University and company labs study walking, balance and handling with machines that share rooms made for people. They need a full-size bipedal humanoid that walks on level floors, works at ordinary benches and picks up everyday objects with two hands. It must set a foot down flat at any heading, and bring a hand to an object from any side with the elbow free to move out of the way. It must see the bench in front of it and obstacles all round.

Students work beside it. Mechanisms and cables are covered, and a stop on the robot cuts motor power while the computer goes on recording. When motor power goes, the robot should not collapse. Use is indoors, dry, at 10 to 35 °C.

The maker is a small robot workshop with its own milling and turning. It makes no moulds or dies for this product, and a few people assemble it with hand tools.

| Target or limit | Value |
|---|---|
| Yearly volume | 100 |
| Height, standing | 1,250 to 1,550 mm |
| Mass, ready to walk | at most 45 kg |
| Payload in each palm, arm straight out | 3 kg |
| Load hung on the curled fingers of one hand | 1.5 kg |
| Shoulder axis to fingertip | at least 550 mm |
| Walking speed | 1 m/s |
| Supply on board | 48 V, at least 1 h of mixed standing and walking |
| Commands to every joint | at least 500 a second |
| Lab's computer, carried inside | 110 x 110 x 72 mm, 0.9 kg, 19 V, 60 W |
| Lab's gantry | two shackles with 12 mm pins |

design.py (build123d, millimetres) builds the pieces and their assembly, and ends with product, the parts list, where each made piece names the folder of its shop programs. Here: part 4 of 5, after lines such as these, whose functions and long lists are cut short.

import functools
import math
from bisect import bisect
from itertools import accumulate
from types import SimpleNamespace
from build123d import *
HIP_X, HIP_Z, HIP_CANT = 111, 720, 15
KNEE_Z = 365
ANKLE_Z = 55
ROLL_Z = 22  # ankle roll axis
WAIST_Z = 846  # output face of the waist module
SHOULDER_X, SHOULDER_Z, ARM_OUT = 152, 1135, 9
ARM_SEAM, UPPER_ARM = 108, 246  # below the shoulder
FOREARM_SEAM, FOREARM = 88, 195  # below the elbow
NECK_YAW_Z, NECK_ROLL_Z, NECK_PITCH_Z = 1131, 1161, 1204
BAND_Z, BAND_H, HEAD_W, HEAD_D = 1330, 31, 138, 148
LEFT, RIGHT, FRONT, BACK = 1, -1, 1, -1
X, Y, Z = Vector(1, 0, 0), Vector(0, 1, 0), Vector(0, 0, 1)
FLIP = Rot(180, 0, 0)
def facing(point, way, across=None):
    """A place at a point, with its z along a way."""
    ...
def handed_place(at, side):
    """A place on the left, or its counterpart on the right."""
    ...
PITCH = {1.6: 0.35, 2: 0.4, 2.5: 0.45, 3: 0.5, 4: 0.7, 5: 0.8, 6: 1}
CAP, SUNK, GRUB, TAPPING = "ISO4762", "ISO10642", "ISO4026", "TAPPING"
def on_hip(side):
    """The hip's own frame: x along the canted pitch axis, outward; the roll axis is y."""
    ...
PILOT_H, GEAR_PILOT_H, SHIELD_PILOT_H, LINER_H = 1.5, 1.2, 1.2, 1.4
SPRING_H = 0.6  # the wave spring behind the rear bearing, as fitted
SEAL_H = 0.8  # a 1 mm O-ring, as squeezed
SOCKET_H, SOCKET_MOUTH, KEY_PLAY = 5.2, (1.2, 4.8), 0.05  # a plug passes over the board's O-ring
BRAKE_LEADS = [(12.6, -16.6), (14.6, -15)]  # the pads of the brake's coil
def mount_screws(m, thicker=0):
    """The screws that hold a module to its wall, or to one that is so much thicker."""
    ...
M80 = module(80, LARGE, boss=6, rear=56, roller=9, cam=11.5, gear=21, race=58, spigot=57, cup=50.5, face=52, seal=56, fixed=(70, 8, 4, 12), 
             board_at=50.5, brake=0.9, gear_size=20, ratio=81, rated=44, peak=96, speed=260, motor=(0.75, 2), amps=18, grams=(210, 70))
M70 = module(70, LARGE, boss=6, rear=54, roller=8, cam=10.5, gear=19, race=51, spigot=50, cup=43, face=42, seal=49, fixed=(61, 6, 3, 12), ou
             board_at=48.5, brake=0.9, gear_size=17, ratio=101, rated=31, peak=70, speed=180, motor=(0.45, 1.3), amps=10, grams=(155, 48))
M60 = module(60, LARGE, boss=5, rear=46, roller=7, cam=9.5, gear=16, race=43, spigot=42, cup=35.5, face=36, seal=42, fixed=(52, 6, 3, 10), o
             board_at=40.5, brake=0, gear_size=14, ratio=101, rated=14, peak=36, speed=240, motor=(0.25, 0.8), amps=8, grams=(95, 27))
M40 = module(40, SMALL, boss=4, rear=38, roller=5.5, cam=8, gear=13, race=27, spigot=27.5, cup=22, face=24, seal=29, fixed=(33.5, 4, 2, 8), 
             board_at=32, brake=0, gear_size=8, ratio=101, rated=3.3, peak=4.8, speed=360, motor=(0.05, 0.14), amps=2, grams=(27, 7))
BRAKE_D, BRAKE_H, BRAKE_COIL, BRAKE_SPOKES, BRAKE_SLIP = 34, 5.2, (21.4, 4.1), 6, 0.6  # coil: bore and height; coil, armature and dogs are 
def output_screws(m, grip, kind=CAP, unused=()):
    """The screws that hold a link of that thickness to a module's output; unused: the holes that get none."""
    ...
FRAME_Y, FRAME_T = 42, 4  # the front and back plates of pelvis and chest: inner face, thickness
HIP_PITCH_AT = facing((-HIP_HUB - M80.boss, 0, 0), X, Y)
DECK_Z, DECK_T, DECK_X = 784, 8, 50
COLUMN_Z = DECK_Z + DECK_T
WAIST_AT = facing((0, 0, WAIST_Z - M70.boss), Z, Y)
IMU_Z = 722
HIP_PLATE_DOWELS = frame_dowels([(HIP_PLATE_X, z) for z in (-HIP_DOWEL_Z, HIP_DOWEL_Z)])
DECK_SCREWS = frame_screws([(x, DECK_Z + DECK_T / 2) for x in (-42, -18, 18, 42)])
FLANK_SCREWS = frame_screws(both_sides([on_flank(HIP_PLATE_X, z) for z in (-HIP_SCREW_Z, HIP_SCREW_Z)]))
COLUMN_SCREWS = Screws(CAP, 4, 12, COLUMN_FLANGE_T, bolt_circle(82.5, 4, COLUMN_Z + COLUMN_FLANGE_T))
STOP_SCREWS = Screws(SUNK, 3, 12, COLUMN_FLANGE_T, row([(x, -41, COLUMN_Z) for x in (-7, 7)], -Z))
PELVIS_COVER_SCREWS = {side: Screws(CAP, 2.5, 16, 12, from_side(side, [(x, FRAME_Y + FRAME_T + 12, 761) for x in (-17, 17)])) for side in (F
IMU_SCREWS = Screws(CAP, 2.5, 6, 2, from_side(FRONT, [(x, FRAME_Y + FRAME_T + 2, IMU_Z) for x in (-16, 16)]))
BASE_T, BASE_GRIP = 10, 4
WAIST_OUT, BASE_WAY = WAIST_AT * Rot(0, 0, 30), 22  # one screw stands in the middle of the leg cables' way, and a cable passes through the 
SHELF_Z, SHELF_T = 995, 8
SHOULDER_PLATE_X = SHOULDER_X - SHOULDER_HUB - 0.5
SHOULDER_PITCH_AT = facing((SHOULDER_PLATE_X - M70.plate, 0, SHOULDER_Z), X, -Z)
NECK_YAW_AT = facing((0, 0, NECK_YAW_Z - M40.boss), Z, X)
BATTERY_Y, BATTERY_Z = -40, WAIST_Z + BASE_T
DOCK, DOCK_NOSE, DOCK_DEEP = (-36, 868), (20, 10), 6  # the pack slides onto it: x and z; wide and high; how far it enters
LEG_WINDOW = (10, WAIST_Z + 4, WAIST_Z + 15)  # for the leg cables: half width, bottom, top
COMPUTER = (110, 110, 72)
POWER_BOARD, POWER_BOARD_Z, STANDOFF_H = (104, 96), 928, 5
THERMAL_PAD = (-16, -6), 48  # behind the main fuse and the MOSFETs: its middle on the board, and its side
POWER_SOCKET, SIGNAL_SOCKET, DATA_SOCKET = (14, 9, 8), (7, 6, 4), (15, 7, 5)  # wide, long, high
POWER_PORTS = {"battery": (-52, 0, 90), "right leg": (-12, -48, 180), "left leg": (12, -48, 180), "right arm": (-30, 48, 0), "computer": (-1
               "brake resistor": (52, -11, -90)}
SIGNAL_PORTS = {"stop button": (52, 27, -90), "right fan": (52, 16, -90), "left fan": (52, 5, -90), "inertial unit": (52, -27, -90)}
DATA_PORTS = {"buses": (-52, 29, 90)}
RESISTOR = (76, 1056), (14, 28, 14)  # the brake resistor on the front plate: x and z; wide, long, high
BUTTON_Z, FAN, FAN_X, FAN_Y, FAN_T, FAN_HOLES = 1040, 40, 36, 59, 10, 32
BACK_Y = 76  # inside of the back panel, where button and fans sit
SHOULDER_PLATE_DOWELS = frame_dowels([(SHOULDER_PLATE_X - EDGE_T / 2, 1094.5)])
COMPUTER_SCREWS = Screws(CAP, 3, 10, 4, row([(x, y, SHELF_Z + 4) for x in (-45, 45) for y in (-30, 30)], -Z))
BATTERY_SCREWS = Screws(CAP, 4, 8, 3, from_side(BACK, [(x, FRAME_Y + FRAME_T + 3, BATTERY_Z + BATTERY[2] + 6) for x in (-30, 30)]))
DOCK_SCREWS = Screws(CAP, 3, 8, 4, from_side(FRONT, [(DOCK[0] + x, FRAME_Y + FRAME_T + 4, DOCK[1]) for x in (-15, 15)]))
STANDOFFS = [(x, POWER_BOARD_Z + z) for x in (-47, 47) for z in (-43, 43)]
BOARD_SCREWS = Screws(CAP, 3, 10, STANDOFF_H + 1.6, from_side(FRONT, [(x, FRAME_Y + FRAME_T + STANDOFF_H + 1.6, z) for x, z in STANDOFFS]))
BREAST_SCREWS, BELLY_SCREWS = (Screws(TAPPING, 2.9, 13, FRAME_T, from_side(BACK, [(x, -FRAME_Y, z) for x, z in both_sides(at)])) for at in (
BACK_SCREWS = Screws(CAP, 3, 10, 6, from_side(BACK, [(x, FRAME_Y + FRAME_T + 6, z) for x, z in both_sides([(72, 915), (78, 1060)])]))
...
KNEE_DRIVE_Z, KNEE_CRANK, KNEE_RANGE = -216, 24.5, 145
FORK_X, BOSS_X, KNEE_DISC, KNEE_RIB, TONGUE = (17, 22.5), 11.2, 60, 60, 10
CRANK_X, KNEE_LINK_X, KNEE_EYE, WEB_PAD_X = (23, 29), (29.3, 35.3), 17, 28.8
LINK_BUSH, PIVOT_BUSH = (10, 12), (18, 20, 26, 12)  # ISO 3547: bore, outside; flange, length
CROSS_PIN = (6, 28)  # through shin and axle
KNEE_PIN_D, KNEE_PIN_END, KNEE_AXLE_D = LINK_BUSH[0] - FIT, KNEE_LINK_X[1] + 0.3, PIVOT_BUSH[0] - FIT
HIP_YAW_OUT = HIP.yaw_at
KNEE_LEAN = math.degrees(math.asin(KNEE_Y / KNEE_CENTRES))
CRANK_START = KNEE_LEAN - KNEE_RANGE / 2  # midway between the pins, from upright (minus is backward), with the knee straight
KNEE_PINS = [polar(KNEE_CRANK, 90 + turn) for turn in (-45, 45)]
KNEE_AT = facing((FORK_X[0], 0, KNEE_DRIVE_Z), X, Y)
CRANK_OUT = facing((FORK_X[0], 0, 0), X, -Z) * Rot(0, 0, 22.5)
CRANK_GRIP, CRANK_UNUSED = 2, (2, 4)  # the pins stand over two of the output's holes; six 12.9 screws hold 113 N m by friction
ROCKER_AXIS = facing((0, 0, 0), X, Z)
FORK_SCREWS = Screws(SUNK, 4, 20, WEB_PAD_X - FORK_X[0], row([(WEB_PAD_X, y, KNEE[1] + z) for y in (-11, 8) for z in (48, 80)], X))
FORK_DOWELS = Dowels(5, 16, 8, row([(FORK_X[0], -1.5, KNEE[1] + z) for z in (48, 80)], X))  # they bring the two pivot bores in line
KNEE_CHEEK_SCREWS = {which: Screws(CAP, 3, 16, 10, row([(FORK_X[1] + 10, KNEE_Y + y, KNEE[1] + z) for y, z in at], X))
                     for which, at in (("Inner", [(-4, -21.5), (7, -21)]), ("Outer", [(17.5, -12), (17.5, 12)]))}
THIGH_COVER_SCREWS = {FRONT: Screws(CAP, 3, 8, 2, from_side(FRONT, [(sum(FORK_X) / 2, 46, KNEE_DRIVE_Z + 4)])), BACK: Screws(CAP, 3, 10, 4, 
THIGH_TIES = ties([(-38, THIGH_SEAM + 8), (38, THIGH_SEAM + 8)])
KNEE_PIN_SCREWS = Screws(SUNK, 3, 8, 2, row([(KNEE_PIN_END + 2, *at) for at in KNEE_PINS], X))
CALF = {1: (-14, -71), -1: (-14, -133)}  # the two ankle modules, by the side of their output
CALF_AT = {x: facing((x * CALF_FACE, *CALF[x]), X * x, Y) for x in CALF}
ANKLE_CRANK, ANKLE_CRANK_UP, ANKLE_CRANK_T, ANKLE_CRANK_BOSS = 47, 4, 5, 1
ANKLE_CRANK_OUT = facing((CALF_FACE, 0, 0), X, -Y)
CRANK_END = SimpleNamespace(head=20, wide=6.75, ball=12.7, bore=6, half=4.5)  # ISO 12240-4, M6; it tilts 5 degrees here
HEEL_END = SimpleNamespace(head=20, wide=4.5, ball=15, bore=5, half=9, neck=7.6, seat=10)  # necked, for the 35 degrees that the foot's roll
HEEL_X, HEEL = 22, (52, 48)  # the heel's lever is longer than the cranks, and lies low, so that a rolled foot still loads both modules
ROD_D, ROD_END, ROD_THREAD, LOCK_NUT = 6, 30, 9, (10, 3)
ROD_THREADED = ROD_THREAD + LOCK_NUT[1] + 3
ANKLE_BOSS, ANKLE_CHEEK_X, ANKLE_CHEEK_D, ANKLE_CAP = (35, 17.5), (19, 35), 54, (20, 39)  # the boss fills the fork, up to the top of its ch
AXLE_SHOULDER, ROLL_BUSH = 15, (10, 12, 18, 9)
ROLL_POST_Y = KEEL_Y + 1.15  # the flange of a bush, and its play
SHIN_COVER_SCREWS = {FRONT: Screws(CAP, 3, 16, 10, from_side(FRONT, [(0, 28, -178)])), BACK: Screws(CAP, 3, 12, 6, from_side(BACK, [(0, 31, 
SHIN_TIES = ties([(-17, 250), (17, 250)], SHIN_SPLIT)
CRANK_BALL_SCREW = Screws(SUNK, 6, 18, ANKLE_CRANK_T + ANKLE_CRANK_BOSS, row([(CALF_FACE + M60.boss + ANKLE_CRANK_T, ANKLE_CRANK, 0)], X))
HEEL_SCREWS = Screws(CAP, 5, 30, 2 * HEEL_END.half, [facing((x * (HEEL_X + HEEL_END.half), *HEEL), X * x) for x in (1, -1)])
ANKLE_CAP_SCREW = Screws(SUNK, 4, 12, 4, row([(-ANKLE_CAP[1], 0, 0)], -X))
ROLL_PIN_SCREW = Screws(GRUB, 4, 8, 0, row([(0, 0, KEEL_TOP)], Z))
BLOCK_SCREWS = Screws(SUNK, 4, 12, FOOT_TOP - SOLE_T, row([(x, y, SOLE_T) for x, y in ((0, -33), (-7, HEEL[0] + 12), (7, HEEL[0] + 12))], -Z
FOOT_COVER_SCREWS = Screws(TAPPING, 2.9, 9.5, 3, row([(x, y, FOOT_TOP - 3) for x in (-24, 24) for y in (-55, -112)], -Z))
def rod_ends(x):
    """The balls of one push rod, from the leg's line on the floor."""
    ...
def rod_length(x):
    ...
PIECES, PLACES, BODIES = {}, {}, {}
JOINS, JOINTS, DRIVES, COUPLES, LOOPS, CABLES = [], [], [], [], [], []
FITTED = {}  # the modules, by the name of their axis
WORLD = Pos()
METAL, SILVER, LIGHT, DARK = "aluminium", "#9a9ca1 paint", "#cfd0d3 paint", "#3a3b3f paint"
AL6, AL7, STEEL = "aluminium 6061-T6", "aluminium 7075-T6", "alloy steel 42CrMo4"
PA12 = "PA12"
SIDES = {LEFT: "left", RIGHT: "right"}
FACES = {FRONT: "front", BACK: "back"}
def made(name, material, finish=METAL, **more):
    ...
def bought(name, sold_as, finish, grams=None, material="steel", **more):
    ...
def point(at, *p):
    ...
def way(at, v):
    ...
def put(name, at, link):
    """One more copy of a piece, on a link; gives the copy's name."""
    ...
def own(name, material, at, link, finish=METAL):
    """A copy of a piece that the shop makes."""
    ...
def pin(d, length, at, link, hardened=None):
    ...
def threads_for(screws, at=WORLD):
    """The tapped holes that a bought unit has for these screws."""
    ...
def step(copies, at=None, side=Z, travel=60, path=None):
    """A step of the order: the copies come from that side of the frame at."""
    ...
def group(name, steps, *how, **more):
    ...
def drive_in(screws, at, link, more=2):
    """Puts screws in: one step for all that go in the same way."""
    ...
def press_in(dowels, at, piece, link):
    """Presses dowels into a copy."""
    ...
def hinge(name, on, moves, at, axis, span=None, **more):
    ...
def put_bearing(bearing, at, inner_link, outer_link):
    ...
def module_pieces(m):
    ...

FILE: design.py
def joint(name, m, at, out, on, moves, about, span, driven=True, last=False):
    """A module whose case is at a place on one link and whose output, at out, turns the next about a way; gives its steps, as a group. last: it ends its bus."""
    module_pieces(m)
    n, f, spin = m.tag, m.family, name + " rotor"
    case = put(f"Housing {n}", at, on)
    shield, cover = (put(f"{p} {m.d}", at * Pos(0, 0, -m.longer), on) for p in ("End shield", "Module cover"))
    stator, outer, spline = (put(f"{p} {n}", at, on) for p in ("Stator", "Roller bearing outer", "Circular spline"))
    shaft, rotor, wave = (put(f"{p} {n}", at, spin) for p in ("Rotor shaft", "Rotor", "Wave generator"))
    flange, inner, cup = (put(f"{p} {n}", out, moves) for p in ("Output flange", "Roller bearing inner", "Flexspline"))
    front, rear = (put_bearing(m.bearing, at * Pos(0, 0, z), spin, on) for z in (-m.front_bearing - m.bearing[3], -m.rear_bearing))
    seal = put(f"O-ring {n}", at * Pos(0, 0, -m.gear + SEAL_H / 2), on)
    spring = put(f"Wave spring {f}", at * Pos(0, 0, -m.rear_bearing - SPRING_H), on)
    key = pin(m.key[1], m.key_length, at * Pos(m.key[0], 0, 0.2 - m.board_back), on, "dowel pin ISO 8734")
    cushion = put(f"Board ring {f}", at * Pos(0, 0, -m.board_back - SEAL_H / 2), on)
    fast = put(f"Code disc {f}", at * Pos(0, 0, -m.board_at), spin)
    slow = put(f"Output magnet {f}", at * Pos(0, 0, -m.tube_end), moves)
    board = put(f"Driver board {f}", at * Pos(0, 0, -m.board_at) * FLIP, on)
    socket = put(f"Bus socket {f}", at * Pos(m.socket[0], 0, -m.board_back) * FLIP, on)
    bush = put(f"Cable bush {f}", at * Pos(0, 0, -m.rear), on)
    JOINS.extend([[stator, case, "glue"], [rotor, shaft, "glue"], [wave, shaft, "glue"], [fast, shaft, "glue"], [flange, inner, "glue"], [slow, flange, "glue"], [socket, board, "solder"],
                  [front[0], shaft, "press"], [rear[0], shaft, "press"], [bush, cover, "press"], [key, shield, "press"]])
    brake, terminator = [], []
    if last:
        bought(f"Bus terminator {f}", "latching plug with a 120 ohm CAN terminator", "black plastic", material="PA6")
        plug = put(f"Bus terminator {f}", at * Pos(m.socket[0], 0, -m.board_back) * FLIP * Rot(0, 0, 180), on)
        JOINS.append([plug, socket, "press"])
        terminator = [step(plug, at, path=[(0, m.socket[1] / 2 - 0.4, 0), (0, 0, -10)])]
    if m.brake:
        coil, hub, band, star = (put(p, at * Pos(0, 0, -m.floor), link) for p, link in (("Brake", on), ("Brake hub", spin), ("Brake slip ring", spin), ("Brake disc", spin)))
        JOINS.extend([[coil, shield, "glue"], [hub, shaft, "glue"], [band, hub, "press"], [star, band, "press"]])
        brake = [step([coil, hub, band, star], at, -Z, 15)]
    axis = Z if Vector(way(at, Z)).dot(about) > 0 else -Z
    hinge(name, on, moves, at, axis, span)
    hinge(spin, on, spin, at, axis)
    FITTED[name] = SimpleNamespace(m=m, at=at, on=on, moves=moves, motor=[stator, rotor])
    COUPLES.append({"follows": spin, "drive": name, "ratio": -m.ratio, "between": [wave, cup], "unit": True})
    if driven:
        drive(name, name)
    steps = [step(case), *group(spin, [step(shaft), step(front, at, Z, 20)], at, -Z, 55), step([stator, rotor], at, -Z, 35), step(rear, at, -Z, 20),
             step(spring, at, -Z, 20), step(shield, at, -Z, 20), step(key, at, -Z, 12), step(seal, at, Z, 25), step([outer, inner, spline, cup, wave], at, Z, 20), step(flange, at, Z, m.rear + 10), *brake,
             step(fast, at, -Z, 10), *group(name + " driver", [step(board), step(socket, at, -Z, 8)], at, -Z, 10), step(slow, at, -Z, 10),
             *group(name + " cover", [step(cover), step(bush, at, Z, 8), step(cushion, at, Z, 15)], at, -Z, 20), *drive_in(m.ties, at, on), *terminator]
    return {"group": name + " module", "steps": steps}


def drive(axis, by, **other):
    m = FITTED[by].m
    DRIVES.append({"joint": axis, "by": FITTED[by].motor, "rated": m.rated, "peak": m.peak, "speed": m.speed, "brake": bool(m.brake), **other})


def mount(name, m, at, out, on, moves, about, span=None, travel=90, screws=None, lift=2, path=None, **more):
    """Builds a module, brings it to its seat from behind, and screws it on."""
    return [joint(name, m, at, out, on, moves, about, span, **more), step(f"@{name} module", at, -Z, travel, path), *drive_in(screws or m.mounts, at, on, lift)]


def bore_liner(m, at, copy, link):
    """A nylon ring on the edge of a copy's bore, for the cables."""
    name = f"Bore liner {m.family}"
    bought(name, f"nylon ring {m.pilot} x {m.pilot - 2} x {LINER_H}", "white plastic", material="PA6")
    liner = put(name, at, link)
    JOINS.append([liner, copy, "glue"])
    return liner


def fasten(piece, m, grip, at, link, kind=CAP, sunk=0):
    """Screws the last copy of a piece to a module's output, and lines its bore."""
    liner = bore_liner(m, at * Pos(0, 0, m.boss + grip + sunk - LINER_H), f"{piece}-{len(PLACES[piece])}", link)
    return [*drive_in(output_screws(m, grip, kind), at, link), step(liner, at, Z, 25)]


def shells(name, at, link, own_screws, tied=None, hand=LEFT, drawn=LEFT):
    """The two halves of a limb's cover, and their screws."""
    steps = []
    for side, face in FACES.items():
        steps.append(step(own(f"{name} shell {face} {SIDES[hand]}", PA12, at, link, SILVER), at, Y * -side, 70))
        if side in own_screws:
            steps += drive_in(own_screws[side].handed(hand * drawn), at, link)
    return steps + (drive_in(tied.handed(hand * drawn), at, link, 60) if tied else [])


def copies(name, piece):
    return [at * piece for at in PLACES[name]]


# ---------------------------------------------------------------- axes: range from the pose as drawn
WAIST_RANGE, NECK_RANGES = (-155, 155), {"yaw": (-90, 90), "roll": (-20, 20), "pitch": (-30, 30)}
# The shoulder's roll reaches its inward end with the arm raised to the front, from 90 degrees of pitch on; a hanging arm comes to rest against the thigh.
ARM_RANGES = {"shoulder pitch": (-170, 170), "shoulder roll": (-10 - ARM_OUT, 150 - ARM_OUT), "arm yaw": (-150, 150), "elbow": (0, 130), "forearm roll": (-150, 150),
              "wrist pitch": (-92.5, 92.5), "wrist yaw": (-WRIST_BACK, 92.5)}
# The rim over the hip disc ends the hip's roll outward. Inward, the pelvis ends it: at 17 degrees as the leg hangs, and at 10 with the thigh half raised.
LEG_RANGES = {"hip pitch": (-154, 154), "hip roll": (-17, 128), "hip yaw": (-158, 158), "knee": (0, KNEE_RANGE), "ankle pitch": (-26, 45), "ankle roll": (-30, 30)}
THUMB_SWING = (-16, 85)  # at -14 the thumb's tip faces the index finger's
DIGIT_RANGES = {"Finger": (0, BEND), "Thumb": (0, 35)}  # of the first joint; the thumb then lies on the palm


def about_z(side):
    """Pieces that both sides share are turned half round for the right."""
    return Rot(0, 0, 0 if side > 0 else 180)


def about_y(side):
    return Rot(0, 0 if side > 0 else 180, 0)


def at_height(z):
    return Pos(0, 0, z)


def arm_at(side, down=0):
    return Pos(side * SHOULDER_X, 0, SHOULDER_Z) * Rot(0, -side * ARM_OUT, 0) * Pos(0, 0, -down)


def shoulder_at(side):
    return Pos(side * SHOULDER_X, 0, SHOULDER_Z) * about_y(side)


def leg_at(side, z):
    return Pos(side * HIP_X, 0, z)


def build_pelvis():
    link = "pelvis"
    steps = [step(own("Pelvis plate", AL6, at_height(HIP_Z), link))]
    for side, s in SIDES.items():
        at = on_hip(side)
        plate = own("Hip plate", AL6, at, link)
        inner = [step(plate), *press_in(HIP_PLATE_DOWELS, at, plate, link), *mount(f"{s} hip pitch", M80, at * HIP_PITCH_AT, at * HIP.pitch_out, link, f"{s} hip", -X, LEG_RANGES["hip pitch"])]
        steps += group(f"{s} hip drive", inner, WORLD, Y, 100)
    steps += [step(own("Pelvis deck", AL6, at_height(DECK_Z), link), WORLD, Y, 100), step(own("Pelvis plate", AL6, at_height(HIP_Z) * about_z(BACK), link), WORLD, Y, 20)]
    for side in FACES:
        steps += drive_in(FLANK_SCREWS[side], WORLD, link) + drive_in(DECK_SCREWS[side], WORLD, link)
    column = [step(own("Waist column", AL6, at_height(COLUMN_Z), link, "dark grey paint")), *mount("waist", M70, WAIST_AT, WAIST_OUT, link, "chest", Z, WAIST_RANGE),
              step(own("Waist stop", AL6, at_height(COLUMN_Z), link), WORLD, -Y, 30), *drive_in(STOP_SCREWS, WORLD, link)]
    bought("Inertial unit", "inertial measurement unit, 6 axes, 5 V 0.3 W, CAN", "black plastic", 18, "aluminium")
    return [*steps, *group("waist column", column, WORLD, Z, 30), *drive_in(COLUMN_SCREWS, WORLD, link),
            step(put("Inertial unit", at_height(IMU_Z), link), WORLD, -Y, 20), *drive_in(IMU_SCREWS, WORLD, link)]


def cover_pelvis():
    return [s for side, face in FACES.items()
            for s in (step(own(f"Pelvis cover {face}", PA12, at_height(HIP_Z), "pelvis", SILVER), WORLD, Y * -side, 90), *drive_in(PELVIS_COVER_SCREWS[side], WORLD, "pelvis"))]


POWER_BOARD_AT = facing((0, -FRAME_Y - FRAME_T - STANDOFF_H, POWER_BOARD_Z), -Y, X)


def port_at(name):
    x, y, turn = {**POWER_PORTS, **SIGNAL_PORTS, **DATA_PORTS}[name]
    return POWER_BOARD_AT * Pos(x, y, 1.6) * Rot(0, 0, turn)


def build_chest():
    link, at = "chest", at_height(WAIST_Z)
    steps = [step(own("Chest base", AL6, at, link), WORLD, Z, 20), *fasten("Chest base", M70, BASE_GRIP, WAIST_OUT, link),
             step(own("Chest plate front", AL6, at, link), WORLD, -Y, 20)]
    bought("Computer", "embedded AI computer, 64 GB, 19 V 60 W, with its cooler and a six-channel CAN FD card", "#2b2c2f paint", 870, "aluminium", threads=threads_for(COMPUTER_SCREWS, at_height(-SHELF_Z - SHELF_T)))
    shelf = [step(own("Chest shelf", AL6, at_height(SHELF_Z), link)), step(put("Computer", at_height(SHELF_Z + SHELF_T), link), WORLD, Z, 20), *drive_in(COMPUTER_SCREWS, WORLD, link)]
    steps += group("computer shelf", shelf, WORLD, Y, 120)
    for side, s in SIDES.items():
        wall = own(f"Shoulder plate {s}", AL6, about_z(side) * Pos(SHOULDER_PLATE_X, 0, SHOULDER_Z), link)
        plate = [step(wall), *press_in(SHOULDER_PLATE_DOWELS, about_z(side), wall, link),
                 *mount(f"{s} shoulder pitch", M70, about_z(side) * SHOULDER_PITCH_AT, shoulder_at(side) * SHOULDER.pitch_out, link, f"{s} shoulder", -X, ARM_RANGES["shoulder pitch"])]
        steps += group(f"{s} shoulder drive", plate, WORLD, Y, 100)
    neck = [step(own("Neck plate", AL6, at_height(NECK_YAW_Z), link)), *mount("neck yaw", M40, NECK_YAW_AT, NECK_YAW_AT, link, "neck base", Z, NECK_RANGES["yaw"])]
    steps += [*group("neck drive", neck, WORLD, Y, 100), step(own("Chest plate back", AL6, at, link), WORLD, Y, 30)]
    for side in FACES:
        steps += [s for screws in chest_frame_screws(side) for s in drive_in(screws, WORLD, link)]
    made("Power board", "FR4", "green")
    bought("Power socket", "keyed socket, with latching plug and strain-relief boot, 48 V 60 A and CAN", "yellow plastic", 3, "PA6")
    bought("Signal socket", "keyed socket, with latching plug and strain-relief boot, 4 poles, 2 A", "white plastic", 0.5, "PA6")
    bought("Data socket", "keyed socket, with latching plug and strain-relief boot, 16 poles, 1 A", "white plastic", 1, "PA6")
    bought("Brake resistor", "aluminium-clad wirewound resistor 6.8 ohm 25 W, 500 W for 0.5 s, with a built-in thermal fuse of 150 C", "brass", 14, "aluminium")
    bought("Spacer", f"spacer sleeve 6 x 3.2 x {STANDOFF_H}", "white plastic", material="PA6")
    board = put("Power board", POWER_BOARD_AT, link)
    sockets = [put(name, port_at(port), link) for name, ports in (("Power socket", POWER_PORTS), ("Signal socket", SIGNAL_PORTS), ("Data socket", DATA_PORTS)) for port in ports]
    JOINS.extend([socket, board, "solder"] for socket in sockets)
    spacers = [put("Spacer", POWER_BOARD_AT * Pos(x, z - POWER_BOARD_Z, -STANDOFF_H), link) for x, z in STANDOFFS]
    bought("Battery dock", "blind-mate battery connector with floating contacts, 2 poles, 48 V 60 A", "black plastic", 12, "PA6")
    bought("Grommet", "ribbed push-in oval grommet 20 x 11", "black plastic", material="PA6")
    grommet = put("Grommet", at, link)
    bought("Thermal pad", f"self-adhesive silicone thermal pad {THERMAL_PAD[1]} x {THERMAL_PAD[1]} x {STANDOFF_H + 1}, 5 W/mK, squeezed to {STANDOFF_H}", "grey rubber", 40, "silicone")
    gap_pad = put("Thermal pad", POWER_BOARD_AT * Pos(*THERMAL_PAD[0], -STANDOFF_H), link)
    JOINS.extend([[grommet, "Chest plate front-1", "press"], [gap_pad, "Chest plate front-1", "glue"]])
    return [*steps, step(grommet, WORLD, -Y, 10), step(put("Battery dock", at_height(BATTERY_Z), link), WORLD, -Y, 20), *drive_in(DOCK_SCREWS, WORLD, link),
            step([*spacers, gap_pad], WORLD, -Y, 10), *group("power board", [step(board), step(sockets, WORLD, -Y, 10)], WORLD, -Y, 20), *drive_in(BOARD_SCREWS, WORLD, link),
            step(put("Brake resistor", at_height(RESISTOR[0][1]), link), WORLD, -Y, 20), *drive_in(RESISTOR_SCREWS, WORLD, link)]


def cover_chest():
    link, at, steps = "chest", at_height(WAIST_Z), []
    for name, screws in (("Breast panel", BREAST_SCREWS), ("Belly panel", BELLY_SCREWS)):
        steps += [step(own(name, PA12, at, link, SILVER), WORLD, -Y, 110), *drive_in(screws, WORLD, link)]
    fine = lambda male, z0, z1: [{"male": male, "d": 16, "pitch": 1, "from": [0, 0, z0], "to": [0, 0, z1]}]
    bought("Battery", "lithium-ion pack 13S, 48 V 470 Wh, 60 A peak, in its case, with socket, protection board, thermistor, on/off switch with precharge, and 54.6 V 5 A charging socket",
           "black plastic", 2700, "ABS", threads=threads_for(DOOR_SCREWS, at_height(-BATTERY_Z)))
    bought("Fan", f"fan {FAN} x {FAN_T}, 12 V 1 W, 3.5 L/s", "black plastic", 14, "PBT-GF30")
    bought("Stop button", "emergency stop button 16 mm, latching, two contacts that open on push, 48 V 1 A", "red plastic", 20, "PC", threads=fine(True, 0, -10))
    bought("Button nut", "panel nut M16x1", "steel", threads=fine(False, 0, 3))
    panel = [step(own("Back panel", PA12, at, link, SILVER)), step([put("Fan", Pos(x, FAN_Y, BUTTON_Z), link) for x in (-FAN_X, FAN_X)], WORLD, -Y, 20), *drive_in(FAN_SCREWS, WORLD, link),
             step(put("Stop button", facing((0, BACK_Y, BUTTON_Z), Y), link), WORLD, Y, 30), step(put("Button nut", facing((0, BACK_Y - 7, BUTTON_Z), Y), link), WORLD, -Y, 20)]
    return [*steps, *group("back panel", panel, WORLD, Y, 100), *drive_in(BACK_SCREWS, WORLD, link),
            step(put("Battery", at_height(BATTERY_Z), link), WORLD, Y, 130), *drive_in(BATTERY_SCREWS, WORLD, link, 40),
            step(own("Battery door", PA12, at, link, SILVER), WORLD, Y, 30), *drive_in(DOOR_SCREWS, WORLD, link)]


def build_head():
    bought("Lidar", "dome lidar, 360 degrees, 9 to 27 V, 6 W", "black plastic", 150, "PC", threads=threads_for(LIDAR_SCREWS, Pos(0, 0, -BAND_Z)))
    bought("Depth camera", "stereo depth camera, 5 V 3.5 W", "black plastic", 72, "aluminium", threads=threads_for(CAMERA_SCREWS, at_height(-BAND_Z - FLOOR_T)))
    bought("Network switch", "three-port Ethernet switch 100 Mbit/s, {0} x {0} x {1}, 9 to 27 V 1 W, in its case".format(*NET_SWITCH), "black plastic", 8, "ABS")
    band = [step(own("Brow band", PA12, at_height(BAND_Z), "head", DARK)),
            *(s for turn in map(about_z, FACES) for s in (step(put("Lidar", turn * at_height(BAND_Z), "head"), WORLD, -Z, 20), *drive_in(LIDAR_SCREWS, turn, "head"))),
            step(put("Depth camera", at_height(BAND_Z + FLOOR_T), "head"), WORLD, path=[(0, 20, 0), (0, 0, 40)]), *drive_in(CAMERA_SCREWS, WORLD, "head"),
            step(put("Network switch", at_height(BAND_Z + FLOOR_T), "head"), WORLD, Z, 40)]
    JOINS.append(["Network switch-1", "Brow band-1", "glue"])
    return [step(own("Neck fork", AL7, at_height(NECK_YAW_Z), "neck base", DARK), WORLD, Z, 20), *fasten("Neck fork", M40, EAR_T, NECK_YAW_AT, "neck base"),
            *mount("neck roll", M40, NECK_ROLL_AT, NECK_ROLL_AT, "neck base", "neck", Y, NECK_RANGES["roll"]),
            step(own("Neck bracket", AL7, at_height(NECK_ROLL_Z), "neck", DARK), WORLD, path=[(0, 3, 0), (0, 0, 70)]), *fasten("Neck bracket", M40, EAR_T, NECK_ROLL_AT, "neck"),
            *mount("neck pitch", M40, NECK_PITCH_AT, NECK_PITCH_AT, "neck", "head", X, NECK_RANGES["pitch"], last=True),
            step(own("Head bracket", AL7, at_height(NECK_PITCH_Z), "head", DARK), WORLD, X, 50), *fasten("Head bracket", M40, EAR_T, NECK_PITCH_AT, "head"),
            step(own("Neck sleeve", PA12, at_height(NECK_ROLL_Z), "neck", DARK), WORLD, Z, 90), *drive_in(SLEEVE_SCREWS, WORLD, "neck"),
            step(own("Face frame", PA12, at_height(NECK_PITCH_Z), "head", "#77797e paint"), WORLD, Z, 20), *drive_in(CHIN_SCREWS, WORLD, "head"),
            *group("brow", band, WORLD, Z, 60), *drive_in(BAND_SCREWS, WORLD, "head"),
            step(own("Crown", PA12, at_height(BAND_Z + BAND_H), "head", "white paint"), WORLD, Z, 40), *drive_in(CROWN_SCREWS, WORLD, "head")]

def build_barrel(top, kind, side, at, below, links, names, ranges, out):
    """Shoulder or hip: the housing on the pitch output, the roll module, the link and the yaw module."""
    s, (barrel, link, limb_below) = SIDES[side], links
    roll, yaw = names
    ring_link = [step(own(f"{kind} link", AL7, below, link)), *mount(f"{s} {yaw}", top.yaw, below * top.yaw_at, out, link, limb_below, Z * side, ranges[yaw],
                                                                    screws=mount_screws(top.yaw, top.thicker), path=[(0, 0, -10), (0, 90, 0)])]
    disc = f"Hip disc {s}" if top is HIP else "Shoulder disc"
    return [step(own(f"{kind} housing", AL7, at, barrel), at, X, 20), *fasten(f"{kind} housing", top.pitch, top.hub_grip, at * top.pitch_out, barrel),
            *mount(f"{s} {roll}", top.roll, at * ROLL_AT, below * ROLL_AT, barrel, link, Y * -side, ranges[roll]),
            step(own(disc, PA12, at, barrel, LIGHT), at, -Y, 100), *drive_in(DISC_SCREWS, at, barrel),
            *group(f"{s} {yaw} drive", ring_link, below, Y, 90), *fasten(f"{kind} link", top.roll, LINK_GRIP, below * ROLL_AT, link, sunk=LINK_EAR - LINK_GRIP)]


def build_digit(name, kind, side, at, on):
    """A finger or thumb: an actuator bends the first bone, and a link across each bone curls the next."""
    digit, back = (FINGER, side) if kind == "Finger" else (THUMB, -side)
    last, s, actuator, push = len(digit) - 1, SIDES[side], name + " actuator", name + " rod"
    links = [name, *[name + " middle"] * (last - 1), name + " tip"]
    frames = [at * Pos(0, 0, -sum(bone_length(digit, j) for j in range(k))) for k in range(last + 1)]
    bones = [own(piece, PA12, frame * about_z(back), link, SILVER) for piece, frame, link in zip((f"{kind} bone {s}", f"{kind} middle {s}")[:last], frames, links)]
    bones.append(own(f"{kind} tip", PA12, frames[last], links[last], SILVER))

    def pinned(sizes, frame, place, k, way_in=back):
        """Presses a pin into a bone."""
        d, length, tip = sizes
        copy = pin(d, length, frame * facing((place[0], way_in * tip, place[1]), Y * way_in), links[k])
        JOINS.append([copy, bones[k], "press"])
        return step(copy, at, Y * way_in, 18)

    for part, grams in (("Finger actuator", 9), ("Finger rod", 2)):
        bought(part, f"micro linear actuator, 12 V 0.6 A, {STROKE} mm stroke, 70 N rated, 100 N peak, self-locking lead screw, with position sensor and an eye at each end", "black plastic" if grams > 2 else "steel", grams)
    case, rod, pad_at = put("Finger actuator", at, actuator), put("Finger rod", at, push), frames[last] * tip_pad_at(digit)
    rubber = own("Tip pad", "rubber", pad_at, links[last], "grey rubber")
    JOINS.append([rubber, bones[last], "glue"])
    hinge(name, on, name, at, Y, DIGIT_RANGES[kind])
    for k in range(last):
        hinge(links[k + 1], links[k], links[k + 1], frames[k + 1], Y)
    hinge(actuator, on, actuator, at * Pos(ACTUATOR_TAIL[0], 0, ACTUATOR_TAIL[1]), Y)
    JOINTS.append({"name": push, "type": "slide", "on": actuator, "moves": push, "at": point(at, -LEVER, 0, ACTUATOR_Z), "axis": way(at, Z)})
    LOOPS.append({"between": [name, push], "at": point(at, ROD_EYE[0], 0, ROD_EYE[1]), "axis": way(at, Y)})
    DRIVES.append({"joint": name, "by": [case, rod], "rated": 0.45, "peak": 0.65, "speed": 90, "brake": True})  # no brake: the lead screw locks itself
    steps = [step(bones[last]), step(rubber, pad_at, Z, 8)]
    for k in reversed(range(last)):
        (x0, z0), (x1, z1), lies, which = *link_ends(digit, k), back * DIGIT_LINKS[k][2], ("link", "tip link")[k]
        bar_at = frames[k] * facing((x0, max(lies * y for y in LINK_Y), z0), -Y, X) * Rot(0, 0, math.degrees(math.atan2(x1 - x0, z0 - z1)))
        bar = own(f"{kind} {which}", "stainless steel 304", bar_at, f"{name} {which}", "steel")
        hinge(f"{name} {which}", (on, name)[k], f"{name} {which}", frames[k] * Pos(x0, 0, z0), Y)
        LOOPS.append({"between": [f"{name} {which}", links[k + 1]], "at": point(frames[k], x1, 0, z1), "axis": way(at, Y)})
        lower = [*steps, pinned(TONGUE_PIN, frames[k], (x1, z1), k + 1, -lies), step(bar, at, Y * lies, 5)]
        steps = [step(bones[k]), *group(links[k + 1], lower, at, Vector(x1 - x0, 0, z1 - z0).normalized(), z0 - z1 + 10), pinned(JOINT_PIN, frames[k + 1], (0, 0), k)]
    anchor = [pinned(ANCHOR_PIN, frames[1], DIGIT_LINKS[1][0], 0)] if last > 1 else []
    return [*steps, *anchor, step([case, rod], at, Z, 25), pinned(EYE_PIN, at, ROD_EYE, 0)]


def knuckle_at(side, y):
    return arm_at(side, UPPER_ARM + FOREARM) * Pos(side * KNUCKLE[0], y, KNUCKLE[1]) * about_z(side)


def thumb_root_at(side):
    return arm_at(side, UPPER_ARM + FOREARM) * Pos(side * THUMB_ROOT[0], *THUMB_ROOT[1:])


def build_hand(side):
    s, at = SIDES[side], arm_at(side, UPPER_ARM + FOREARM)
    link, swing, root = f"{s} hand", f"{s} thumb swing", thumb_root_at(side)
    bought("Hand hub", "six-channel micro actuator driver, 48 V in, 12 V 4 A out, six sensor inputs, CAN with terminator", "black plastic", 8, "ABS")
    for part, grams in (("Thumb servo", 11), ("Thumb shaft", 1)):
        bought(part, "micro worm-gear servo with horn, 12 V 0.5 A, 0.5 N m rated, 0.8 N m peak, self-locking", "black plastic" if grams > 1 else "steel", grams)
    palm, hub = own(f"Palm {s}", PA12, at, link, SILVER), put("Hand hub", at * Pos(side * sum(HUB_BOX[0]) / 2, 0, 0), link)
    steps = [step(palm), step(hub, at, X * -side, 20)]
    JOINS.append([hub, palm, "glue"])
    for finger, y in zip(FINGERS, FINGER_Y):
        steps += group(f"{s} {finger} finger", build_digit(f"{s} {finger} finger", "Finger", side, knuckle_at(side, y), link), at, X * -side, 40)
    pins = [pin(d, PALM_PINS[0], knuckle_at(side, 0) * facing((x, side * PALM_PINS[1], z), Y * side), link) for d, (x, z) in DIGIT_PINS]
    servo, shaft = put("Thumb servo", root, link), put("Thumb shaft", root * about_z(side), swing)
    thumb_at = root * about_z(side) * THUMB_AT
    base = own(f"Thumb base {s}", PA12, root, swing, SILVER)
    parts = build_digit(f"{s} thumb", "Thumb", side, thumb_at, swing)
    thumb_pins = [pin(d, THUMB_PINS[0], thumb_at * facing((x, -side * THUMB_PINS[1], z), Y * -side), swing) for d, (x, z) in DIGIT_PINS]
    JOINS.extend([*([p, palm, "press"] for p in pins), *([p, base, "press"] for p in thumb_pins), [servo, palm, "glue"], [shaft, base, "glue"]])
    hinge(swing, link, swing, root, Z * side, THUMB_SWING)
    DRIVES.append({"joint": swing, "by": [servo, shaft], "rated": 0.5, "peak": 0.8, "speed": 120, "brake": True})  # no brake: the worm locks itself
    thumb = [step(base), *group(f"{s} thumb", parts, thumb_at, -Z, 50), step(thumb_pins, thumb_at, Y * -side, 25)]
    return [*steps, step(pins, at, Y, 85), step([servo, shaft], at, X * -side, 20), step(own(f"Palm pad {s}", PA12, at, link, SILVER), at, X * -side, 30),
            *drive_in(PAD_SCREWS.handed(side), at, link), *group(f"{s} thumb base", thumb, at, X * -side, 40)]


def build_arm(side):
    s = SIDES[side]
    upper, elbow, forearm, wrist, hand = (f"{s} {n}" for n in ("upper arm", "elbow fork", "forearm", "wrist", "hand"))
    skin, hand_at = arm_at(side, UPPER_ARM), arm_at(side, UPPER_ARM + FOREARM)
    at, carrier_at = skin * about_z(side), hand_at * about_y(side)
    steps = build_barrel(SHOULDER, "Shoulder", side, shoulder_at(side), arm_at(side), (f"{s} shoulder", f"{s} shoulder link", upper), ("shoulder roll", "arm yaw"), ARM_RANGES, at * ARM_YAW_OUT)
    steps += [step(own("Arm bone", AL7, at, upper), at, -Z, 20), *fasten("Arm bone", M60, SHOULDER.yaw_grip, at * ARM_YAW_OUT, upper)]

    housing, cap, collar = own("Elbow housing", AL7, at, upper), own("Idler cap", AL7, at * facing((1.5 - ELBOW_HALF, 0, 0), -X), upper), own("Arm collar", PA12, at, upper, DARK)
    idler, inner = put_bearing(B6800, at * facing((-CHEEK_IN, 0, 0), -X), upper, elbow), own("Inner cheek", AL7, at, elbow)
    JOINS.extend([[cap, housing, "glue"], [collar, housing, "glue"], [idler[0], cap, "press"]])  # the cap with a weak compound, so that it draws out by hand tools
    barrel = [step(housing), *mount(f"{s} elbow", M60, at * ELBOW_AT, at * ELBOW_AT, upper, elbow, -X, ARM_RANGES["elbow"]), step(cap, at, -X, 10), step(collar, at, Z, 60), step(idler, at, -X, 10)]
    roll = [step(own("Roll mount", AL7, at, elbow)), *mount(f"{s} forearm roll", M40, at * FOREARM_ROLL_AT, at * FOREARM_ROLL_AT, elbow, forearm, Z * side, ARM_RANGES["forearm roll"])]
    steps += [*group(f"{s} elbow barrel", barrel, at, -Z, 50), *drive_in(TANG_SCREWS, at, upper),
              step(own("Outer cheek", AL7, at, elbow), at, X, 20), *fasten("Outer cheek", M60, CHEEK_T, at * ELBOW_AT, elbow, SUNK), step(inner, at, -X, 20),
              *group(f"{s} forearm drive", roll, at, -Z, 60), *(d for screws in CHEEK_SCREWS.values() for d in drive_in(screws, at, elbow))]

    pulley = f"{s} wrist pulley"
    for part in ("Wrist ring outer", "Wrist ring inner"):
        bought(part, "crossed-roller ring {} x {} x {}, sealed".format(*WRIST_RING), "steel")
    bought("Wrist belt", f"toothed belt GT3 {BELT_LENGTH}-3MGT-{BELT_W}", "black rubber", material="rubber")
    frame, carrier = own("Forearm frame", AL7, at, forearm), own("Wrist carrier", AL7, carrier_at, wrist)
    races = [put(f"Wrist ring {n}", carrier_at * facing((WRIST_WALL[1], 0, 0), X), link) for n, link in (("outer", forearm), ("inner", wrist))]
    driver, driven = (own(name, AL6, p * Pos(0, 0, M40.boss), link) for name, p, link in (("Drive pulley", at * WRIST_DRIVE_AT, pulley), ("Wrist pulley", carrier_at * WRIST_PULLEY_AT, wrist)))
    dowel = pin(*WRIST_DOWEL, carrier_at * WRIST_PULLEY_AT * WRIST_DOWEL_AT, wrist, "dowel pin ISO 8734")
    belt = put("Wrist belt", at * Pos(PULLEY_X + 0.9, 0, -FOREARM), forearm)
    disc, pivot = own(f"Wrist disc {s}", AL6, hand_at, hand, "#8d8f94 paint"), own("Wrist pin", STEEL, hand_at * facing((0, WRIST_IDLER[0] - 0.55 - EAR_T, 0), -Y), wrist, "blackened steel")
    JOINS.extend([[races[0], frame, "glue"], [dowel, carrier, "glue"], [pivot, carrier, "glue"]])
    hinge(f"{s} wrist pitch", forearm, wrist, hand_at, -X, ARM_RANGES["wrist pitch"])
    steps += [step(frame, at, -Z, 20), *fasten("Forearm frame", M40, FOREARM_HEAD, at * FOREARM_ROLL_AT, forearm),
              *mount(pulley, M40, at * WRIST_DRIVE_AT, at * WRIST_DRIVE_AT, forearm, pulley, -X, travel=50, screws=WRIST_DRIVE_SCREWS, driven=False), step(races, at, -X, 10),
              step(carrier, at, -X, 20), step(dowel, at, X, 10), step(driven, at, X, 10), *drive_in(WRIST_PULLEY_SCREWS, carrier_at * WRIST_PULLEY_AT, wrist),
              step(belt, at, X, 12), step(driver, at, X, 12), *drive_in(output_screws(M40, 4), at * WRIST_DRIVE_AT, pulley)]
    COUPLES.append({"follows": pulley, "drive": f"{s} wrist pitch", "between": [driver, driven], "belt": belt})
    drive(f"{s} wrist pitch", pulley, speed=M40.speed * DRIVE_TEETH // WRIST_TEETH)
    yaw = [joint(f"{s} wrist yaw", M40, carrier_at * WRIST_AT, hand_at * WRIST_AT, wrist, hand, Y * side, ARM_RANGES["wrist yaw"]),
           step(f"@{s} wrist yaw module", carrier_at, path=[(0, -6.7, 0), (-43, 0, 0), (0, -90, 0)]), *drive_in(M40.mounts, carrier_at * WRIST_AT, wrist)]
    palm = [step(own("Hand yoke", AL7, hand_at, hand)), *group(f"{s} palm", build_hand(side), hand_at, -Z, 10), *drive_in(PALM_SCREWS, hand_at, hand)]
    steps += [*yaw, *group(f"{s} hand", palm, hand_at, path=[(0, 4, 0), (0, 0, -40)]), *fasten("Hand yoke", M40, EAR_T, hand_at * WRIST_AT, hand),
              step(disc, hand_at, -Y, 10), *drive_in(DISC_PLATE_SCREWS, hand_at, hand), step(pivot, hand_at, -Y, 12)]
    return [*steps, *shells("Forearm", skin, forearm, FOREARM_COVER_SCREWS, FOREARM_TIES, side), *shells("Elbow", skin, elbow, ELBOW_COVER_SCREWS, None, side),
            *shells("Upper arm", skin, upper, ARM_COVER_SCREWS, ARM_TIES, side), *shells("Shoulder", arm_at(side), f"{s} shoulder link", {BACK: SHOULDER.cover_screws}, SHOULDER.ties, side)]


def knee_arm_at(side, y, z):
    """Crank and rocker: on the inner side of the leg, and turned back."""
    return leg_at(side, HIP_Z) * Pos(0, y, z) * Rot(CRANK_START, 0, 0) * about_z(-side)


def build_knee(side):
    s, at = SIDES[side], leg_at(side, HIP_Z)
    thigh, shin, crank = (f"{s} {n}" for n in ("thigh", "shin", "knee crank"))
    crank_at, rocker_at, inward = knee_arm_at(side, 0, KNEE_DRIVE_Z), knee_arm_at(side, *KNEE), X * -side
    bought("Link bush", "PTFE-lined plain bush {} x {} x 6".format(*LINK_BUSH), "bronze", material="bronze")
    bought("Pivot bush", "PTFE-lined flanged bush {0} x {1} x {3}".format(*PIVOT_BUSH), "bronze", material="bronze")
    black = "blackened steel"
    arm, rocker = own("Knee crank", STEEL, crank_at, crank, black), own("Knee rocker", STEEL, rocker_at * ROCKER_AXIS, shin, black)
    prongs = [own(f"{name} {s}", AL7, at, thigh) for name in ("Thigh frame", "Knee fork")]
    pivots = [put("Pivot bush", at * facing((x * BOSS_X, *KNEE), X * -x), thigh) for x in (-side, side)]
    frame, calf = build_shin(side)
    cross = pin(*CROSS_PIN, rocker_at * Pos(0, 0, -CROSS_PIN[1] / 2), shin, "pull dowel ISO 8735")
    JOINS.extend([*([b, p, "press"] for b, p in zip(pivots, prongs)), [cross, frame, "press"]])
    hinge(f"{s} knee", thigh, shin, at * Pos(0, *KNEE), X, LEG_RANGES["knee"])
    liner = bore_liner(M40, rocker_at * facing((LINER_H - FORK_X[1], 0, 0), -X), rocker, shin)
    fork = [step(prongs[1]), step(pivots[1], at, inward, 15), *press_in(FORK_DOWELS.handed(-side), at, prongs[1], thigh)]
    steps = [*group(f"{s} thigh frame", [step(prongs[0]), step(pivots[0], at, -inward, 15)], at, -Z, 20), *fasten(f"Thigh frame {s}", M70, HIP.yaw_grip, at * HIP_YAW_OUT, thigh),
             *mount(crank, M80, at * handed_place(KNEE_AT, -side), crank_at * CRANK_OUT, thigh, crank, X, lift=10, driven=False),
             *group(f"{s} knee fork", fork, at, -inward, 50), *drive_in(FORK_SCREWS.handed(-side), at, thigh),
             *group(f"{s} shin", calf, at, -Z, 70), step(rocker, at, inward, 55), step(cross, rocker_at, Z, 50), step(liner, at, -inward, 10),
             step(arm, at, inward, 12), *drive_in(output_screws(M80, CRANK_GRIP, unused=CRANK_UNUSED), crank_at * CRANK_OUT, crank, 12)]
    for y, z in KNEE_PINS:
        rod, ends = f"{s} {'rear' if y * side < 0 else 'front'} knee link", [a * Pos(0, y, z) for a in (crank_at, rocker_at)]
        link = own("Knee link", STEEL, Pos((ends[0].position + ends[1].position) / 2) * Rot(KNEE_LEAN + 180 * (y > 0), 0, 0) * about_z(-side), rod, black)
        bushes = [put("Link bush", e * facing((KNEE_LINK_X[0], 0, 0), X), rod) for e in ends]
        washers = [own("Knee washer", STEEL, e * facing((KNEE_PIN_END, 0, 0), X), body, black) for e, body in zip(ends, (crank, shin))]
        JOINS.extend([b, link, "press"] for b in bushes)
        hinge(rod, crank, rod, ends[0], X)
        LOOPS.append({"between": [rod, shin], "at": point(ends[1], sum(KNEE_LINK_X) / 2, 0, 0), "axis": [1, 0, 0]})
        steps += [*group(rod, [step(link), step(bushes, at, inward, 10)], at, inward, 15), step(washers, at, inward, 10)]
    steps += [*drive_in(KNEE_PIN_SCREWS, crank_at, crank), *drive_in(KNEE_PIN_SCREWS, rocker_at, shin)]
    drive(f"{s} knee", crank)
    for x, which in ((-side, "Inner"), (side, "Outer")):
        steps += [step(own(f"{which} knee cheek {s}", PA12, at * Pos(0, *KNEE), thigh, SILVER), at, X * x, 30), *drive_in(KNEE_CHEEK_SCREWS[which].handed(x), at, thigh, 30)]
    return steps


def ankle_crank_at(side, x):
    return leg_at(side, KNEE_Z) * Pos(0, *CALF[x]) * Rot(ANKLE_CRANK_UP, 0, 0) * about_y(x)


ANKLE_DRIVES = {1: "upper", -1: "lower"}


def build_shin(side):
    s, at = SIDES[side], leg_at(side, KNEE_Z)
    frame = own("Shin frame", AL7, at, f"{s} shin")
    steps = [step(frame)]
    for x, which in ANKLE_DRIVES.items():
        crank, crank_at = f"{s} {which} ankle crank", ankle_crank_at(side, x)
        steps += [*mount(crank, M60, at * CALF_AT[x], crank_at * ANKLE_CRANK_OUT, f"{s} shin", crank, X, driven=False, last=x < 0), step(own("Ankle crank", AL7, crank_at, crank), crank_at, X, 10),
                  *fasten("Ankle crank", M60, ANKLE_CRANK_T, crank_at * ANKLE_CRANK_OUT, crank, SUNK)]
    return frame, steps


def build_foot(side):
    s, at, axis_at, shin_at = SIDES[side], leg_at(side, 0), leg_at(side, ANKLE_Z), leg_at(side, KNEE_Z)
    shin, ankle, foot = (f"{s} {n}" for n in ("shin", "ankle", "foot"))
    yoke, axle = own("Ankle yoke", AL7, axis_at, ankle), own("Ankle axle", STEEL, axis_at * facing((0, 0, 0), X), shin, "steel")
    sleeves = [own("Ankle sleeve", AL7, axis_at * facing((x * ANKLE_BOSS[1], 0, 0), X * x), shin) for x in (1, -1)]
    bearings = [put_bearing(B6901, axis_at * facing((x * (ANKLE_CHEEK_X[1] - B6901[3]), 0, 0), X * x), shin, ankle) for x in (1, -1)]
    bought("Roll bush", "PTFE-lined flanged bush {0} x {1} x {3}".format(*ROLL_BUSH), "bronze", material="bronze")
    plate, posts, sole = own("Foot plate", AL6, at, foot), own("Ankle block", AL7, at, foot), own("Sole", "rubber", at, foot, "black rubber")
    bushes = [put("Roll bush", at * facing((0, y * ROLL_POST_Y, ROLL_Z), Y * -y), foot) for y in (1, -1)]
    roll_pin = pin(10, 55, at * facing((0, -27.5, ROLL_Z), Y), ankle)
    JOINS.extend([[sole, plate, "glue"], *([b, posts, "press"] for b in bushes)])
    hinge(f"{s} ankle pitch", shin, ankle, axis_at, -X, LEG_RANGES["ankle pitch"])
    hinge(f"{s} ankle roll", ankle, foot, leg_at(side, ROLL_Z), Y * -side, LEG_RANGES["ankle roll"])
    parts = [step(posts), step(bushes[0], at, path=[(0, -12, 0), (0, 0, 30)]), step(bushes[1], at, path=[(0, 12, 0), (0, 0, 30)]),
             step(yoke, at, Z, 40), step(roll_pin, at, Y, 90), *drive_in(ROLL_PIN_SCREW, axis_at, ankle),
             step(plate, at, -Z, 10), *drive_in(BLOCK_SCREWS, at, foot), step(own("Foot cover", PA12, at, foot, SILVER), at, path=[(0, -12, 0), (0, 0, 60)]),
             *drive_in(FOOT_COVER_SCREWS, at, foot), step(sole, at, -Z, 10)]
    steps = [*group(foot, parts, at, -Z, 50), *group(f"{s} ankle axle", [step(axle), step(bearings[0], at, -X, 75), step(sleeves[0], at, -X, 70)], at, X, 80),
             step(sleeves[1], at, -X, 25), step(bearings[1], at, -X, 10),
             step(own("Ankle cap", STEEL, axis_at * facing((-ANKLE_CHEEK_X[1], 0, 0), -X), shin, "steel"), at, -X, 10), *drive_in(ANKLE_CAP_SCREW, axis_at, shin),
             step(own("Shin shell", PA12, shin_at, shin, SILVER), at, -Y, 70), *drive_in(SHIN_COVER_SCREWS[FRONT], shin_at, shin),
             step(own("Tendon shell", PA12, shin_at, shin, SILVER), at, Y, 70), *drive_in(SHIN_TIES, shin_at, shin, 30)]
    shank = [{"male": False, "d": ROD_D, "pitch": PITCH[ROD_D], "from": [0, 0, -ROD_END], "to": [0, 0, ROD_THREAD + 1 - ROD_END]}]
    for end, sold_as in (("Crank", f"rod end ISO 12240-4 M{ROD_D} female"), ("Heel", f"high-misalignment rod end M{ROD_D} female, ball bored {HEEL_END.bore}, 36 degrees each way")):
        bought(f"{end} rod end", sold_as, "steel", threads=shank)
        bought(f"{end} ball", sold_as, "steel")
    PIECES["Lock nut"] = {"bought": f"ISO4035 M{ROD_D}"}
    for x, which in ANKLE_DRIVES.items():
        crank, rod = f"{s} {which} ankle crank", f"{s} {which} ankle rod"
        top, bottom = rod_ends(x)
        up = (top - bottom).normalized()
        name = "Long rod" if x > 0 else "Short rod"
        made(name, "stainless steel 304", "steel", threads=[{"male": True, "d": ROD_D, "pitch": PITCH[ROD_D], "from": [0, 0, z], "to": [0, 0, z + ROD_THREADED]} for z in (0, rod_length(x) - ROD_THREADED)])
        bar = put(name, at * facing((top + bottom) / 2 - up * rod_length(x) / 2, up, X), rod)
        eyes = [[put(f"{end} rod end", at * facing(p, u, X), rod), put(f"{end} ball", at * Pos(p), body)] for end, p, u, body in (("Crank", top, up, crank), ("Heel", bottom, -up, foot))]
        nut = put("Lock nut", at * facing(bottom + up * ROD_END, up, X.cross(up)), rod)  # the length is set at the heel; the crank's end has threadlocker
        JOINTS.append({"name": rod, "type": "ball", "on": crank, "moves": rod, "at": point(at, *top), "axis": way(at, -up)})
        LOOPS.append({"type": "ball", "between": [rod, foot], "at": point(at, *bottom), "axis": [1, 0, 0]})
        steps += [*group(rod, [step(bar), step(nut, at, -up, 15), step(eyes[0], at, up, 15), step(eyes[1], at, -up, 15)], at, Y, 50),
                  step(put("Lock nut", at * facing(top - X * x * CRANK_END.half, X * -x), crank), at, Y, 40), *drive_in(CRANK_BALL_SCREW, ankle_crank_at(side, x), crank)]
    for axis, other, which, lever in (("pitch", "roll", "upper", HEEL[0]), ("roll", "pitch", "lower", HEEL_X)):
        gain = lever / ANKLE_CRANK  # a differential: both modules work each axis, and each axis names one of them
        drive(f"{s} ankle {axis}", f"{s} {which} ankle crank", rated=int(2 * M60.rated * gain), peak=int(2 * M60.peak * gain), speed=int(M60.speed / gain), **{"with": f"{s} ankle {other}"})
    return [*steps, *drive_in(HEEL_SCREWS, at, foot), step(own("Calf shell", PA12, shin_at, shin, SILVER), at, Y, 70), *drive_in(SHIN_COVER_SCREWS[BACK], shin_at, shin)]


def build_leg(side):
    s, at = SIDES[side], leg_at(side, HIP_Z)
    links = (f"{s} hip", f"{s} hip link", f"{s} thigh")
    return [*build_barrel(HIP, "Hip", side, on_hip(side), at, links, ("hip roll", "hip yaw"), LEG_RANGES, at * handed_place(HIP_YAW_OUT, -side)), *build_knee(side), *build_foot(side),
            *shells("Thigh", at, links[2], THIGH_COVER_SCREWS, THIGH_TIES, side, RIGHT),
            *shells("Hip", at, links[1], {BACK: HIP.cover_screws}, HIP.ties, side)]


# ---------------------------------------------------------------- harness
# PTFE cores, loose in a braid so that each bends by itself: 1.5 mm2 (26 A) in a leg's cable, 1 mm2 (19 A) in an arm's, 0.34 (7 A) in the thin one, 6 (60 A) in the battery's.
# Each is threaded with its contacts crimped on, and gets its plug's shell afterwards. The ties are left out
BATTERY_CABLE, LEG_CABLE, TRUNK_CABLE, THIN_CABLE, LEAD, BRAKE_LEAD = 7, 4.4, 4, 2.5, 2, 0.8
FINGER_LEAD, SENSOR_LEAD = 0.7, 1  # a single wire to each pole of the motor; three cores to its position sensor
CAMERA_LEAD, LIDAR_LEAD = 2.4, 2.2  # USB 3 in micro-coax; two Ethernet pairs and 19 V


def via(link, at, *points):
    """Points of a cable on one link: (x, y, z), with the cable's way there where that is fixed."""
    return [(link, Vector(point(at, *p[:3])), Vector(way(at, Vector(p[3]))) if len(p) > 3 else None) for p in points]


def backward(points):
    return [(link, p, along and -along) for link, p, along in points[::-1]]


def cable(d, *runs):
    points = [p for run in runs for p in run]
    through = []
    for k, (link, p, along) in enumerate(points):
        before, after = p - points[max(k - 1, 0)][1], points[min(k + 1, len(points) - 1)][1] - p
        along = along or sum((v.normalized() for v in (before, after) if v.length), Vector())
        through.append([link, [round(c, 2) for c in p], [round(c, 3) for c in along.normalized()]])
    CABLES.append({"d": d, "finish": "black rubber", "through": through})


def wire_digit(across, *runs):
    """The motor's two wires, with the sensor's lead between them."""
    pitch = (FINGER_LEAD + SENSOR_LEAD) / 2
    for d, shift in ((FINGER_LEAD, -pitch), (SENSOR_LEAD, 0), (FINGER_LEAD, pitch)):
        cable(d, [(link, p + across * shift, along) for run in runs for link, p, along in run])

def wire_module(f):
    """The motor's three leads, from the winding through the end shield to their pads, and the brake's two."""
    m, (_, bore, length) = f.m, f.m.stator
    winding = -m.gear - 2.5 - length
    for x, y in m.leads:
        out = max(1, (bore / 2 + 0.5) / math.hypot(x, y))
        cable(m.lead[0], via(f.on, f.at, (out * x, -out * y, winding + (out > 1)), (x, -y, -m.motor_end, -Z), (x, -y, -m.board_at, -Z)))
    for x, y in BRAKE_LEADS * bool(m.brake):
        rim = BRAKE_D / 2 / math.hypot(x, y)
        cable(BRAKE_LEAD, via(f.on, f.at, (rim * x, -rim * y, -m.floor - 2.5, (x, -y, 0)), (x, -y, -m.board_at, -Z)))


def out_of(name, mouth=None):
    """A lead as it leaves a module's twin socket by the mouth that is still free."""
    f = FITTED[name]
    (r, long, _), mouth = f.m.socket, mouth or -f.mouth
    z = -f.m.board_back - sum(SOCKET_MOUTH) / 2
    return via(f.on, f.at, (r, mouth * long / 2, z, (0, mouth, 0)), (r, mouth * 0.9 * long, z - 0.9, (0, mouth, -0.25)))  # it rises out of the cover's slot


def feed(name, d, *runs):
    """A cable that ends in the nearer mouth of a module's socket."""
    f = FITTED[name]
    f.mouth = min((1, -1), key=lambda mouth: (out_of(name, mouth)[0][1] - runs[-1][-1][1]).length)
    cable(d, *runs, backward(out_of(name, f.mouth)))


def bore(name, beyond, x=0, y=0):
    """Through a module's hollow shaft, from its cover to so far beyond its output."""
    f = FITTED[name]
    return via(f.on, f.at, (x, y, -f.m.rear + 1, Z)) + via(f.moves, f.at, (x, y, f.m.boss + beyond, Z))


def onward(name, beyond, rise=None, x=0):
    """From a module's free mouth, round a loop that takes up the joint's turn, and through its shaft."""
    f = FITTED[name]
    r, mouth, rear = f.m.socket[0], -f.mouth, f.m.rear
    rise = rise or 0.7 * r
    return out_of(name) + via(f.on, f.at, (0.6 * r, mouth * 1.15 * r, -rear - 0.7 * rise, (-1, 0, -0.4)), (x, mouth * 0.55 * r, -rear - rise, (-0.2, -mouth, 0))) + bore(name, beyond, x)


def port(name):
    high = (POWER_SOCKET if name in POWER_PORTS else DATA_SOCKET if name in DATA_PORTS else SIGNAL_SOCKET)[2]
    return via("chest", port_at(name), (0, 0, high / 2, Y), (0, 3, high / 2, Y))


def down_the_waist(window, gap, x, y, rise):
    """Through the grommet at x = window, between two screw heads at x = gap, and down the bore at x, y; rise is its height over the floor of the base's way."""
    z = WAIST_Z + BASE_GRIP + rise
    return (via("chest", WORLD, (window, -47, max(z, LEG_WINDOW[1] + 2.4), Y), (gap, -17, z, Y), (0.75 * gap, -9, z, (-gap, 12, 0)), (x, y, WAIST_Z - 1, -Z))
            + via("pelvis", WORLD, (x, y, WAIST_Z - M70.boss - M70.rear, -Z)))


def wire_trunk():
    chest = lambda *points: via("chest", WORLD, *points)
    pelvis = lambda *points: via("pelvis", WORLD, *points)
    cable(BATTERY_CABLE, chest((DOCK[0] - DOCK_NOSE[0] / 2, -57, DOCK[1], -X), (-56, -57, DOCK[1] + 0.5), (-68, -54, 876), (-76, -51, 896, Z), (-70, -54, 920)), backward(port("battery")))
    feed("left hip pitch", LEG_CABLE, port("left leg"), chest((8, -57, 864)), down_the_waist(5.5, 8.2, 2.3, 1, 3.4), pelvis((9, 9, 774)))
    feed("waist", LEG_CABLE, port("right leg"), chest((-8, -57, 864)), down_the_waist(-5.5, -7.4, -2.3, 1, 3.4), pelvis((-8, 5, 777), (-14, 14, 783)))
    feed("right hip pitch", LEG_CABLE, out_of("waist"), pelvis((15, 20, 781), (2, 24, 777), (-11, 18, 772)))
    cable(LEAD, port("inertial unit"), chest((59, -55, 885), (40, -57, 866), (8, -58, 853)), down_the_waist(1.5, 5.2, 0, -3.2, 1.8),
          pelvis((0, -12, 776), (0, -36, 752), (0, -46, 741), (0, -51, IMU_Z + 9, -Z)))
    cable(TRUNK_CABLE, port("computer"), chest((-10, -62, 995), (-10, -63, 1008), (-10, -COMPUTER[1] / 2, 1017, Y)))
    cable(TRUNK_CABLE, port("buses"), chest((-60, -58, 970), (-52, -66, 990), (-34, -68, 1008), (-30, -COMPUTER[1] / 2, 1022, Y)))
    (x, z), (_, long, high) = RESISTOR
    cable(TRUNK_CABLE, port("brake resistor"), chest((68, -57, 928), (79, -54, 960), (81, -54, 1020), (x + 2, -FRAME_Y - FRAME_T - high / 2, z - long / 2, Z)))
    for name, x, y, end in (("stop button", 57, 0, (0, BACK_Y - 15, BUTTON_Z - 7.5, Z)), ("left fan", 57, 3, (FAN_X + FAN / 2, BACK_Y - 11, BUTTON_Z, -X)), ("right fan", -57, 6, (-FAN_X - FAN / 2, BACK_Y - 11, BUTTON_Z, X))):
        z = 1012 + y
        across = [(30, -62, 988), (-45, -60, 992)] if x < 0 else []
        last = [(56, 57, z), (44, 61, z), (11, 61, 1015)] if name == "stop button" else [(1.08 * x, 60, 1028)]
        cable(THIN_CABLE, port(name), chest((59 + y / 3, -56, 975), *across, (x, -56, z - 4), (x, -44, z, Y), (x, 44, z, Y), *last, end))


def wire_head():
    """The neck's chain and, beside it, a lead for the camera and one for both lidars."""
    up_the_chest = lambda x: via("chest", WORLD, (x, -61, 1000), (x, -60, 1072), (x, -45, 1092), (x, -24, 1086))
    to_roll = lambda x: via("neck base", WORLD, (x, -9, NECK_YAW_Z + 7), (x - 3, -21, NECK_YAW_Z + 8), (x - 8, -26, NECK_YAW_Z + 17))
    to_pitch = lambda k: via("neck", WORLD, (-12, 27 + k, 1172), (-24 - 0.7 * k, 17 + k, 1184))
    feed("neck yaw", THIN_CABLE, port("neck"), up_the_chest(10))
    feed("neck roll", THIN_CABLE, onward("neck yaw", EAR_T, x=1.4), to_roll(1.4), via("neck base", WORLD, (-13, -24.5, NECK_ROLL_Z + 1), (-11.5, -22.5, NECK_ROLL_Z + 8.5)))
    feed("neck pitch", THIN_CABLE, onward("neck roll", EAR_T, x=1.4), to_pitch(0))
    floor = BAND_Z + FLOOR_T
    plugs = {CAMERA_LEAD: [(30, -4, floor + 10), (20, CAMERA_Y + CAMERA[1], floor + 10, -Y)], LIDAR_LEAD: [(30, 4, floor + 10), (NET_SWITCH[0] / 2, 4, floor + 8, -X)]}
    for side in FACES:  # from the switch to each lidar
        cable(LIDAR_LEAD, via("head", WORLD, (0, -side * NET_SWITCH[0] / 2, floor + 8, Y * -side), (0, side * (LIDAR_Y + 14), BAND_Z, -Z)))
    for (d, end), k in zip(plugs.items(), (-1.2, 1.2)):
        cable(d, via("chest", WORLD, (-20 + 2 * k, -COMPUTER[1] / 2, 1030, -Y), (-20 + 2 * k, -62, 1041)), up_the_chest(-12 + k)[1:], via("chest", WORLD, (-4 + k, -8, 1080)), bore("neck yaw", EAR_T, -0.7, k),
              to_roll(k - 2.4)[:1], via("neck base", WORLD, (1 + k, -21, NECK_YAW_Z + 8.5), (k, -28, NECK_ROLL_Z - 10)), bore("neck roll", EAR_T, -0.7, k), to_pitch(2.6 + k / 2), via("neck", WORLD, (-27, 4 + k, 1197)),
              bore("neck pitch", EAR_T, k), via("head", WORLD, (27.5, k, 1212), *((x, k, z) for x, z in FACE_DUCT), (50, k, floor + 10), *end))
